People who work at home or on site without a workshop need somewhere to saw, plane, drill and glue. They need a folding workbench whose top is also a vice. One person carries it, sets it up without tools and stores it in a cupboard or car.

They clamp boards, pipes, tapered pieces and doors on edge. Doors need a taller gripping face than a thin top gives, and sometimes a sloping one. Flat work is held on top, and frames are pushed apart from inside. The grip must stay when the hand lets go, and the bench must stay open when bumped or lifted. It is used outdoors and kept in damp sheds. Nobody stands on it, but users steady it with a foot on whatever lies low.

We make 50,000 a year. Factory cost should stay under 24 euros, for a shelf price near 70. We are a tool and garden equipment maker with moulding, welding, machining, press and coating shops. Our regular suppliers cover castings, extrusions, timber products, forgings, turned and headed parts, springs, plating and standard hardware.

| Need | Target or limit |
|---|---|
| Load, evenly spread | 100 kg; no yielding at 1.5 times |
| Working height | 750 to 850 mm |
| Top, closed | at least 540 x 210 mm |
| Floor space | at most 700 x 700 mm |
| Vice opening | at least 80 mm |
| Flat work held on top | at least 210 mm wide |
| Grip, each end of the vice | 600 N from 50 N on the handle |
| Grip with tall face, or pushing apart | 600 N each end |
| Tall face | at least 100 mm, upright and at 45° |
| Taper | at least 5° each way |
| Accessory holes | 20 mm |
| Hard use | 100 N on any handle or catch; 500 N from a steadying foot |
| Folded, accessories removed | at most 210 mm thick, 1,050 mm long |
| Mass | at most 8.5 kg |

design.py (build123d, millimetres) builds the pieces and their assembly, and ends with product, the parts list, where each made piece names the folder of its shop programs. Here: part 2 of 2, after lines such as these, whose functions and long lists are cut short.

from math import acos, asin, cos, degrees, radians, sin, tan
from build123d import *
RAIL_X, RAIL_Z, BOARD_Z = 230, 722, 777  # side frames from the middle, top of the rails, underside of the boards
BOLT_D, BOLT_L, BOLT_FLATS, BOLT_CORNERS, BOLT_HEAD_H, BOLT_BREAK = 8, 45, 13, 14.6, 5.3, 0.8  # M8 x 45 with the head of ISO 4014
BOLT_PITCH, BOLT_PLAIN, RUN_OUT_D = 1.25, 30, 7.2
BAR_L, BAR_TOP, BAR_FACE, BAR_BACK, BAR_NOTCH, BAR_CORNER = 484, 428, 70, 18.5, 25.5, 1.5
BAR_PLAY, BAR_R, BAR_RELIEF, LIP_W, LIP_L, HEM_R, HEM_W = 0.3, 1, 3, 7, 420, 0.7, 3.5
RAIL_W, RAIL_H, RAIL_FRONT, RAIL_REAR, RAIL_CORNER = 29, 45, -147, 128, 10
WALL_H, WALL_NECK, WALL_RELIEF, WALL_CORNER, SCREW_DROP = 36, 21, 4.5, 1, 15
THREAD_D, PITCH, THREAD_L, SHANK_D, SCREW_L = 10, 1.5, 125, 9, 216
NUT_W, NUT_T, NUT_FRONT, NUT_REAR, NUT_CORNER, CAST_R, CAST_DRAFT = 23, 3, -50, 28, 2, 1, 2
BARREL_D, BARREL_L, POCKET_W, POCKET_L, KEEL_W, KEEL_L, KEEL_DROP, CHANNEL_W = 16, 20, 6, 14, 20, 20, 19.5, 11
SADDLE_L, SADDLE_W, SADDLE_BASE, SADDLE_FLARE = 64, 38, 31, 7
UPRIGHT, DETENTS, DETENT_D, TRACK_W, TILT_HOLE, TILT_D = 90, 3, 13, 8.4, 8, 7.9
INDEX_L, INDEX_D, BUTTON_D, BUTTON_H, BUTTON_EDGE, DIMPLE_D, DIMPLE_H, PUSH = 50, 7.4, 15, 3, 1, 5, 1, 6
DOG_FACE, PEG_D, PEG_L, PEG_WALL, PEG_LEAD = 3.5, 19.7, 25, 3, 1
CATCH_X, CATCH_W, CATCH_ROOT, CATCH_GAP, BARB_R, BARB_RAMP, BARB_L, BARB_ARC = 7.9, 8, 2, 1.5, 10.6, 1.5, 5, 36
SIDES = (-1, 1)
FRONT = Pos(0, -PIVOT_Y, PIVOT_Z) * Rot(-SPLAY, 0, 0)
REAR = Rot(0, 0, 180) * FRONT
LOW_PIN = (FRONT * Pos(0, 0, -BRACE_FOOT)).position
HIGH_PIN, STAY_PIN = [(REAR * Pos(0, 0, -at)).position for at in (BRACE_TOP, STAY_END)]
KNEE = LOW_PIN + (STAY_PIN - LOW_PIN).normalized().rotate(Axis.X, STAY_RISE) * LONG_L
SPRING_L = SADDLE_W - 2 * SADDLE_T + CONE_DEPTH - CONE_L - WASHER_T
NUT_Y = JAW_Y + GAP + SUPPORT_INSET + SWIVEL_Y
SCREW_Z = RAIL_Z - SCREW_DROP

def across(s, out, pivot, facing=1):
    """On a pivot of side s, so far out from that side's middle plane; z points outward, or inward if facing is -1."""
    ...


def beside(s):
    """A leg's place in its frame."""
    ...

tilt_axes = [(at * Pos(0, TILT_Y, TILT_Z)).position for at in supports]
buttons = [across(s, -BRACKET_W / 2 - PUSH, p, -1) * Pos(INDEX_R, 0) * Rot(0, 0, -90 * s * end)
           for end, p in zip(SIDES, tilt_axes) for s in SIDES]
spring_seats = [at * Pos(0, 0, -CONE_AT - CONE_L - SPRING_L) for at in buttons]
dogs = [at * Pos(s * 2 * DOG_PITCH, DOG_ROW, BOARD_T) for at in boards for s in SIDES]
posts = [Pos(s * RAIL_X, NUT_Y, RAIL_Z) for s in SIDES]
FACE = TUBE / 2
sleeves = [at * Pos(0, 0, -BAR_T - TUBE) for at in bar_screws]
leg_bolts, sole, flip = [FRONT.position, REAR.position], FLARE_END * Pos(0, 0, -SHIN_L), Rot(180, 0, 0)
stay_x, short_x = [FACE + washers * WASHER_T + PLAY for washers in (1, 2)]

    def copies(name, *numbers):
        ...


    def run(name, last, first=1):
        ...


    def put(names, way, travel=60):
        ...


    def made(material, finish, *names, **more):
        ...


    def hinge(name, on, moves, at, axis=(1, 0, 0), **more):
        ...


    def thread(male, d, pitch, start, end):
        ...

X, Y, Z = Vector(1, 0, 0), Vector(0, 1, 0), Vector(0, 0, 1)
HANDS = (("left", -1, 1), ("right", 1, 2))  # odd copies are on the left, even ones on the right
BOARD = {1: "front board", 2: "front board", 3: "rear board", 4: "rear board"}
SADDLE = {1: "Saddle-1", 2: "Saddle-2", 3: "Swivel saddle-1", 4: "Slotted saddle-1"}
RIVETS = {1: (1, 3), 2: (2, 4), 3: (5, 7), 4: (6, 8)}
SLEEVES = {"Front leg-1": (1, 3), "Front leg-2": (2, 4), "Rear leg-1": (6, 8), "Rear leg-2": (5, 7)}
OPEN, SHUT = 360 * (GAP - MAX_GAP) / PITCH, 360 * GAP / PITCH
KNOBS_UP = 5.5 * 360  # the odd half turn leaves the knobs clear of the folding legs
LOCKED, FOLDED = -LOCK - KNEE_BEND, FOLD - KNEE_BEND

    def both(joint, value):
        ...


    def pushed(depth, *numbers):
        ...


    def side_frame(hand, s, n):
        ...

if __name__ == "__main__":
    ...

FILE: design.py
    def vice(hand, s, n):
        out = X * s
        return {"group": f"{hand} vice", "steps": [
            {"group": f"{hand} weldment", "steps": [{"put": copies("Rail", n)}, put(copies("Thrust plate", n), -Z), put(copies("Saddle", n), Z)]},
            {"group": f"{hand} drive", "steps": [{"put": copies("Lead screw", n)}, put(copies("Thrust washer", n), Y, SCREW_L)]},
            {"put": [f"@{hand} weldment"]}, put(copies("Drive nut", n), -Z), put(copies("Swivel screw", n), -Z),
            put([SADDLE[n + 2]], Z), put(copies("Swivel washer", n), Z), put(copies("Swivel nut", n), Z),
            put(copies("Wall washer", n), -Z), put([f"@{hand} drive"], -Y, SCREW_L + 10), put(copies("Thrust pin", n), -Z),
            put(copies("Crank", n), -Y), put(copies("Spring pin", n), out),
            put(copies("Bracket", n, n + 2), Z), put(copies("Tilt rivet", n, n + 4), -out), put(copies("Tilt rivet", n + 2, n + 6), out),
            *[step for i, mouth in ((n, Y), (n + 2, -Y)) for step in (  # a fork holds the cone while the pin is pressed into it
                {"put": copies("Index cone", i), "path": [out * PUSH, mouth * 30]}, put(copies("Index washer", i), mouth, 30),
                put(copies("Index spring", i), mouth, 30), put(copies("Index pin", i), -out))]]}

    product = {
        "name": "Folding clamping workbench",
        "yearly": 50000,
        "pieces": {
            **made("bamboo", "bamboo", "Front board", "Rear board"),
            **made("mild steel S235", "black paint", "Front leg", "Rear leg", "Crossbar"),
            **made("structural steel S355", "black paint",  # strip of the cold-forming grade S355MC, for the tight bends
                   "Rail", "Thrust plate", "Saddle", "Swivel saddle", "Slotted saddle", "Bracket"),
            **made("structural steel S460", "black paint", "Short link", "Long link"),  # strip S460MC: a foot on the knee bends them
            **made("steel DC01", "black paint", "Brace"),
            **made("structural steel S355", "zinc steel", "Swivel washer"),
            **made("mild steel S235", "zinc steel", "Sleeve"),
            **made("PA6-GF30", "black plastic", "Dog"),
            **made("PA6-GF30", "#fbbc09 plastic", "Crank"),
            **made("PP", "black plastic", "Left foot", "Right foot"),
            **made("cold-heading steel C10C", "zinc steel", "Pivot pin", "Index pin", "Index cone"),
            **made("stainless steel 304", "stainless steel", "Index spring"),
            **made("cold-heading steel C10C", "zinc steel", "Knee rivet", "Tilt rivet", set=True),
            **made("cold-heading steel C10C", "zinc steel", "Lead screw", threads=[
                thread(True, THREAD_D, PITCH, (0, 0, SCREW_L - THREAD_L), (0, 0, SCREW_L))]),
            **made("cold-heading steel C10C", "zinc steel", "Leg bolt", threads=[
                thread(True, BOLT_D, BOLT_PITCH, (0, 0, -BOLT_PLAIN - BOLT_PITCH), (0, 0, -BOLT_L))]),
            **made("aluminium A380", "aluminium", "Drive nut", threads=[
                thread(False, THREAD_D, PITCH, (0, NUT_FRONT, -SCREW_DROP), (0, NUT_FRONT + BARREL_L, -SCREW_DROP))]),
            **{name: {"bought": part} for name, part in {
                "Board screw": "TAPPING 4.8x13", "Index washer": "ISO7089 M8", "Wall washer": "ISO7089 M10",
                "Swivel screw": "ISO4017 M6x20", "Swivel nut": "ISO7040 M6",
                "Leg washer": "ISO7089 M8", "Leg nut": "ISO7040 M8",  # pivots: the lock nuts leave the legs free
                "Crossbar screw": "ISO4017 M6x40", "Crossbar washer": "ISO7089 M6", "Crossbar nut": "ISO7040 M6",
                "Stay washer": "ISO7089 M8", "Brace washer": "ISO7089 M8", "Clip": "DIN6799 7"}.items()},
            "Knee washer": {"bought": "ISO7089 M8", "finish": "blackened steel"},
            "Knee spacer": {"bought": "small washer ISO 7092 size 8", "material": "steel", "finish": "zinc steel"},
            **{name: {"bought": part, "material": "spring steel", "finish": "blackened steel"} for name, part in {
                "Spring pin": "slotted spring pin ISO 8752 5 x 22", "Thrust pin": "slotted spring pin ISO 8752 4 x 18",
                "Thrust washer": "support washer DIN 988 S 10 x 16"}.items()},
            "Disc spring": {"bought": "disc spring washer DIN 2093 A 16", "material": "spring steel", "finish": "blackened steel", "flexible": True},
        },
        "bodies": {
            "front legs": ["Crossbar-1", *run("Front leg", 2)],
            "rear legs": ["Crossbar-2", *run("Rear leg", 2), "Left foot-2", "Right foot-2",
                          *run("Pivot pin", 6, 3), *run("Clip", 6, 3), *run("Stay washer", 6, 3), *run("Brace washer", 6), *run("Sleeve", 8, 5),
                          *[c for n in ("screw", "washer", "nut") for c in run(f"Crossbar {n}", 8, 5)]],
            # The two rails are tied to each other only through the front board and the legs
            "top": [*[c for name in ("Rail", "Thrust plate", "Thrust washer", "Wall washer", "Saddle") for c in run(name, 2)], *run("Leg washer", 8),
                    *[c for name in ("Tilt rivet", "Leg bolt", "Leg nut") for c in run(name, 4)]],
            # Index washers and springs travel with their board's pins, but bear on the saddle's wall
            "front board": ["Front board-1", *run("Bracket", 2), *run("Board screw", 8),
                            *run("Index washer", 2), *run("Index spring", 2)],
            "rear board": ["Rear board-1", *run("Bracket", 4, 3), *run("Board screw", 16, 9),
                           *run("Index washer", 4, 3), *run("Index spring", 4, 3)],
            "left saddle": [SADDLE[3], *copies("Tilt rivet", *RIVETS[3])],
            "right saddle": [SADDLE[4], *copies("Tilt rivet", *RIVETS[4])],
            **{f"button {n}": [f"Index pin-{n}", f"Index cone-{n}"] for n in (1, 2, 3, 4)},
            **{f"{hand} {body}": [f"{name}-{n}" for name in names] for hand, s, n in HANDS for body, names in (
                ("screw", ("Lead screw", "Crank", "Spring pin", "Thrust pin")),
                ("nut", ("Drive nut", "Swivel screw", "Swivel washer", "Swivel nut")),
                ("short link", ("Short link",)), ("brace", ("Brace",)))},
            **{f"{hand} long link": [*[f"{name}-{n}" for name in ("Long link", "Knee rivet", "Knee spacer", "Knee washer")],
                                     *copies("Disc spring", n, n + 2)] for hand, s, n in HANDS},
            **{f"dog {n}": [f"Dog-{n}"] for n in (1, 2, 3, 4)},
        },
        "joins": [
            ["Left foot-1", "Front leg-1", "press"], ["Right foot-1", "Front leg-2", "press"],
            ["Right foot-2", "Rear leg-1", "press"], ["Left foot-2", "Rear leg-2", "press"],
            *[[f"{pin}-{n}", f"Lead screw-{n}", "press"] for pin in ("Spring pin", "Thrust pin") for n in (1, 2)],
            *[[f"Index cone-{n}", f"Index pin-{n}", "press"] for n in BOARD],
            *[[f"Sleeve-{n}", leg, "crimp"] for leg, ns in SLEEVES.items() for n in ns],
            *[[f"Knee rivet-{n}", f"Knee washer-{n}", "stake"] for n in (1, 2)],
            *[[rivet, SADDLE[n], "stake"] for n in SADDLE for rivet in copies("Tilt rivet", *RIVETS[n])],
            *[[f"{name}-{n}", f"Rail-{n}", "weld"] for name in ("Thrust plate", "Saddle") for n in (1, 2)],  # MIG along both sides
        ],

        "joints": [
            hinge("swing", "front legs", "top", FRONT.position),
            hinge("spread", "top", "rear legs", REAR.position),
            *[hinge(f"{hand} brace", "front legs", f"{hand} brace", across(s, -FACE, LOW_PIN).position) for hand, s, n in HANDS],
            *[hinge(f"{hand} stay", "front legs", f"{hand} long link", across(s, stay_x, LOW_PIN).position) for hand, s, n in HANDS],
            # The stop past centre locks a knee, and the discs' 2 Nm of friction keep it there; half folded, the bench is held by hand
            *[hinge(f"{hand} knee", f"{hand} long link", f"{hand} short link", across(s, stay_x, KNEE).position, -X, range=[LOCKED, FOLDED],
                    after=both("crank", 180), lifted=True, holds_by=[f"Disc spring-{n}", f"Short link-{n}"]) for hand, s, n in HANDS],
            # Either crank turns alone, from the slot's end until the boards meet; a skewed jaw meets at its corner, before SHUT
            *[hinge(f"{hand} crank", "top", f"{hand} screw", (s * RAIL_X, RAIL_FRONT, SCREW_Z), Y, range=[OPEN, SHUT]) for hand, s, n in HANDS],
            *[{"name": f"{hand} nut", "type": "slide", "on": "top", "moves": f"{hand} nut", "at": (s * RAIL_X, NUT_Y, RAIL_Z), "axis": Y}
              for hand, s, n in HANDS],
            *[{"name": name, "type": "turn-slide", "on": f"{hand} nut", "moves": f"{hand} saddle", "at": at.position, "axis": X * -s, "about": Z}
              for name, (hand, s, n), at in zip(("taper", "take-up"), HANDS, posts)],  # the posts in their cross slots
            # Both index cones hold a board, at 0, 45 or 90 degrees; it tilts only with the jaws 14 mm apart, or 34 with dogs in
            hinge("front tilt", "top", "front board", tilt_axes[0] - X * RAIL_X, -X, range=[0, UPRIGHT],
                  after=pushed(PUSH, 1, 2), holds_by=["Index cone-1", "Saddle-1"]),
            hinge("rear tilt", "left saddle", "rear board", tilt_axes[1] - X * RAIL_X, X, range=[0, UPRIGHT],
                  after=pushed(PUSH, 3, 4), holds_by=["Index cone-3", "Swivel saddle-1"]),
            *[{"name": f"button {n}", "type": "slide", "on": BOARD[n], "moves": f"button {n}", "at": at.position, "axis": -at.z_axis.direction,
               "range": [0, PUSH]} for n, at in enumerate(buttons, 1)],
            *[{"name": f"dog {n}", "type": "turn-slide", "on": BOARD[n], "moves": f"dog {n}", "at": at.position, "axis": Z,
               "range": {"slide": [0, PEG_L + 5], "turn": [-180, 180]}, "comes_out": True} for n, at in enumerate(dogs, 1)],
        ],

        "limbs": [{"name": f"catch {n}", "of": f"Dog-{n}", "at": (at * Pos(CATCH_X + 1, 0, -CATCH_ROOT)).position, "axis": at.y_axis.direction,
                   "box": [(CATCH_X - CATCH_GAP / 2, -CATCH_W, -PEG_L - 1), (PEG_D, CATCH_W, -CATCH_ROOT)], "range": [0, 3]}
                  for n, at in enumerate(dogs, 1)],
        "followers": [{"joint": f"catch {n}", "between": [f"catch {n}", f"{BOARD[n].capitalize()}-1"], "toward": -1} for n in BOARD],
        "springs": [{"copy": f"Index spring-{n}", "from": [BOARD[n], at.position], "to": [f"button {n}", (at * Pos(0, 0, SPRING_L)).position]}
                    for n, at in enumerate(spring_seats, 1)],
        "loops": [
            *[{"between": [f"{hand} brace", "rear legs"], "at": across(s, -FACE, HIGH_PIN).position, "axis": X} for hand, s, n in HANDS],
            *[{"between": [f"{hand} short link", "rear legs"], "at": across(s, short_x, STAY_PIN).position, "axis": X} for hand, s, n in HANDS],
            *[{"between": ["right saddle", "rear board"], "at": across(1, w * SADDLE_W / 2, tilt_axes[1]).position, "axis": X} for w in SIDES],
        ],
        "couples": [{"follows": f"{hand} nut", "drive": f"{hand} crank", "ratio": -PITCH / 360, "between": [f"Drive nut-{n}", f"Lead screw-{n}"]}
                    for hand, s, n in HANDS],
        "stops": [{"joint": joint, "at": at, "between": pair} for (hand, s, n), end in zip(HANDS, ("front", "rear")) for joint, at, pair in (
            (f"{hand} crank", OPEN, [f"Drive nut-{n}", f"Rail-{n}"]),
            (f"{hand} knee", LOCKED, [f"Short link-{n}", f"Long link-{n}"]),
            (f"{hand} knee", FOLDED, [f"Front leg-{n}", f"Crossbar screw-{7 - n}"]),
            (f"{end} tilt", 0, [f"Bracket-{2 * n - 1}", SADDLE[2 * n - 1]]),
            (f"{end} tilt", UPRIGHT, [f"{end.title()} board-1", "Rail-1"]))],
        "order": [
            *[{"group": leg, "steps": [{"put": [leg]}, put(copies("Sleeve", *ns), sleeves[ns[0] - 1].z_axis.direction, 30)]}
              for leg, ns in SLEEVES.items()],
            *[build(*hand) for build in (side_frame, vice) for hand in HANDS],
            {"group": "top", "steps": [
                {"put": ["Front board-1", "Rear board-1"]}, put(["@left vice"], -Z), put(["@right vice"], -Z), put(run("Board screw", 16), -Z, 14)]},
            {"put": ["@left side"]}, put(run("Crossbar", 2), X), put(["@right side"], X),
            *[put(run(f"Crossbar {name}", first + 3, first), frame.y_axis.direction * way)
              for frame, first in ((FRONT, 1), (REAR, 5)) for name, way in (("screw", -1), ("washer", 1), ("nut", 1))],
            *[put([f"{hand.title()} foot-{n}"], -(frame * beside(s) * sole).z_axis.direction)
              for n, frame in enumerate((FRONT, REAR), 1) for hand, s, _ in HANDS],
            put(["@top"], Z),
            *[put(copies(name, n + first, n + first + 2), X * s * way) for hand, s, n in HANDS
              for name, first, way in (("Leg washer", 4, 1), ("Leg bolt", 0, 1), ("Leg washer", 0, -1), ("Leg nut", 0, -1))],
            put(run("Dog", 4), Z),
        ],
        "show": [
            {"move": both("knee", LOCKED), "seconds": 0.4},
            {"move": pushed(PUSH, 3, 4), "seconds": 0.2},
            {"move": {"rear tilt": UPRIGHT}, "seconds": 0.8},
            {"move": {"rear tilt": 0}, "seconds": 0.6},
            {"move": pushed(0, 3, 4), "seconds": 0.2},
            {"move": both("crank", KNOBS_UP), "seconds": 2.5},
            {"move": both("knee", FOLDED), "seconds": 1.8},
        ],
        "carries": [{"on": ["Front board-1", "Rear board-1"], "newtons": 1000}],
        "spec": {"size": [605, 630, 820], "grams": 7500,
                 "work": [{"drive": f"{hand} crank", "by": "hand", "out": f"{hand} nut", "travel": 90, "newtons": 700} for hand, s, n in HANDS],
                 "loads": [{"on": "Crossbar-1", "newtons": 500, "way": -Z, "at": (FRONT * Pos(0, 0, BAR_RELIEF - BAR_TOP)).position},
                           *[{"joint": f"{hand} {joint}", "newtons": 100} for hand, s, n in HANDS for joint in ("crank", "knee")]]},
    }
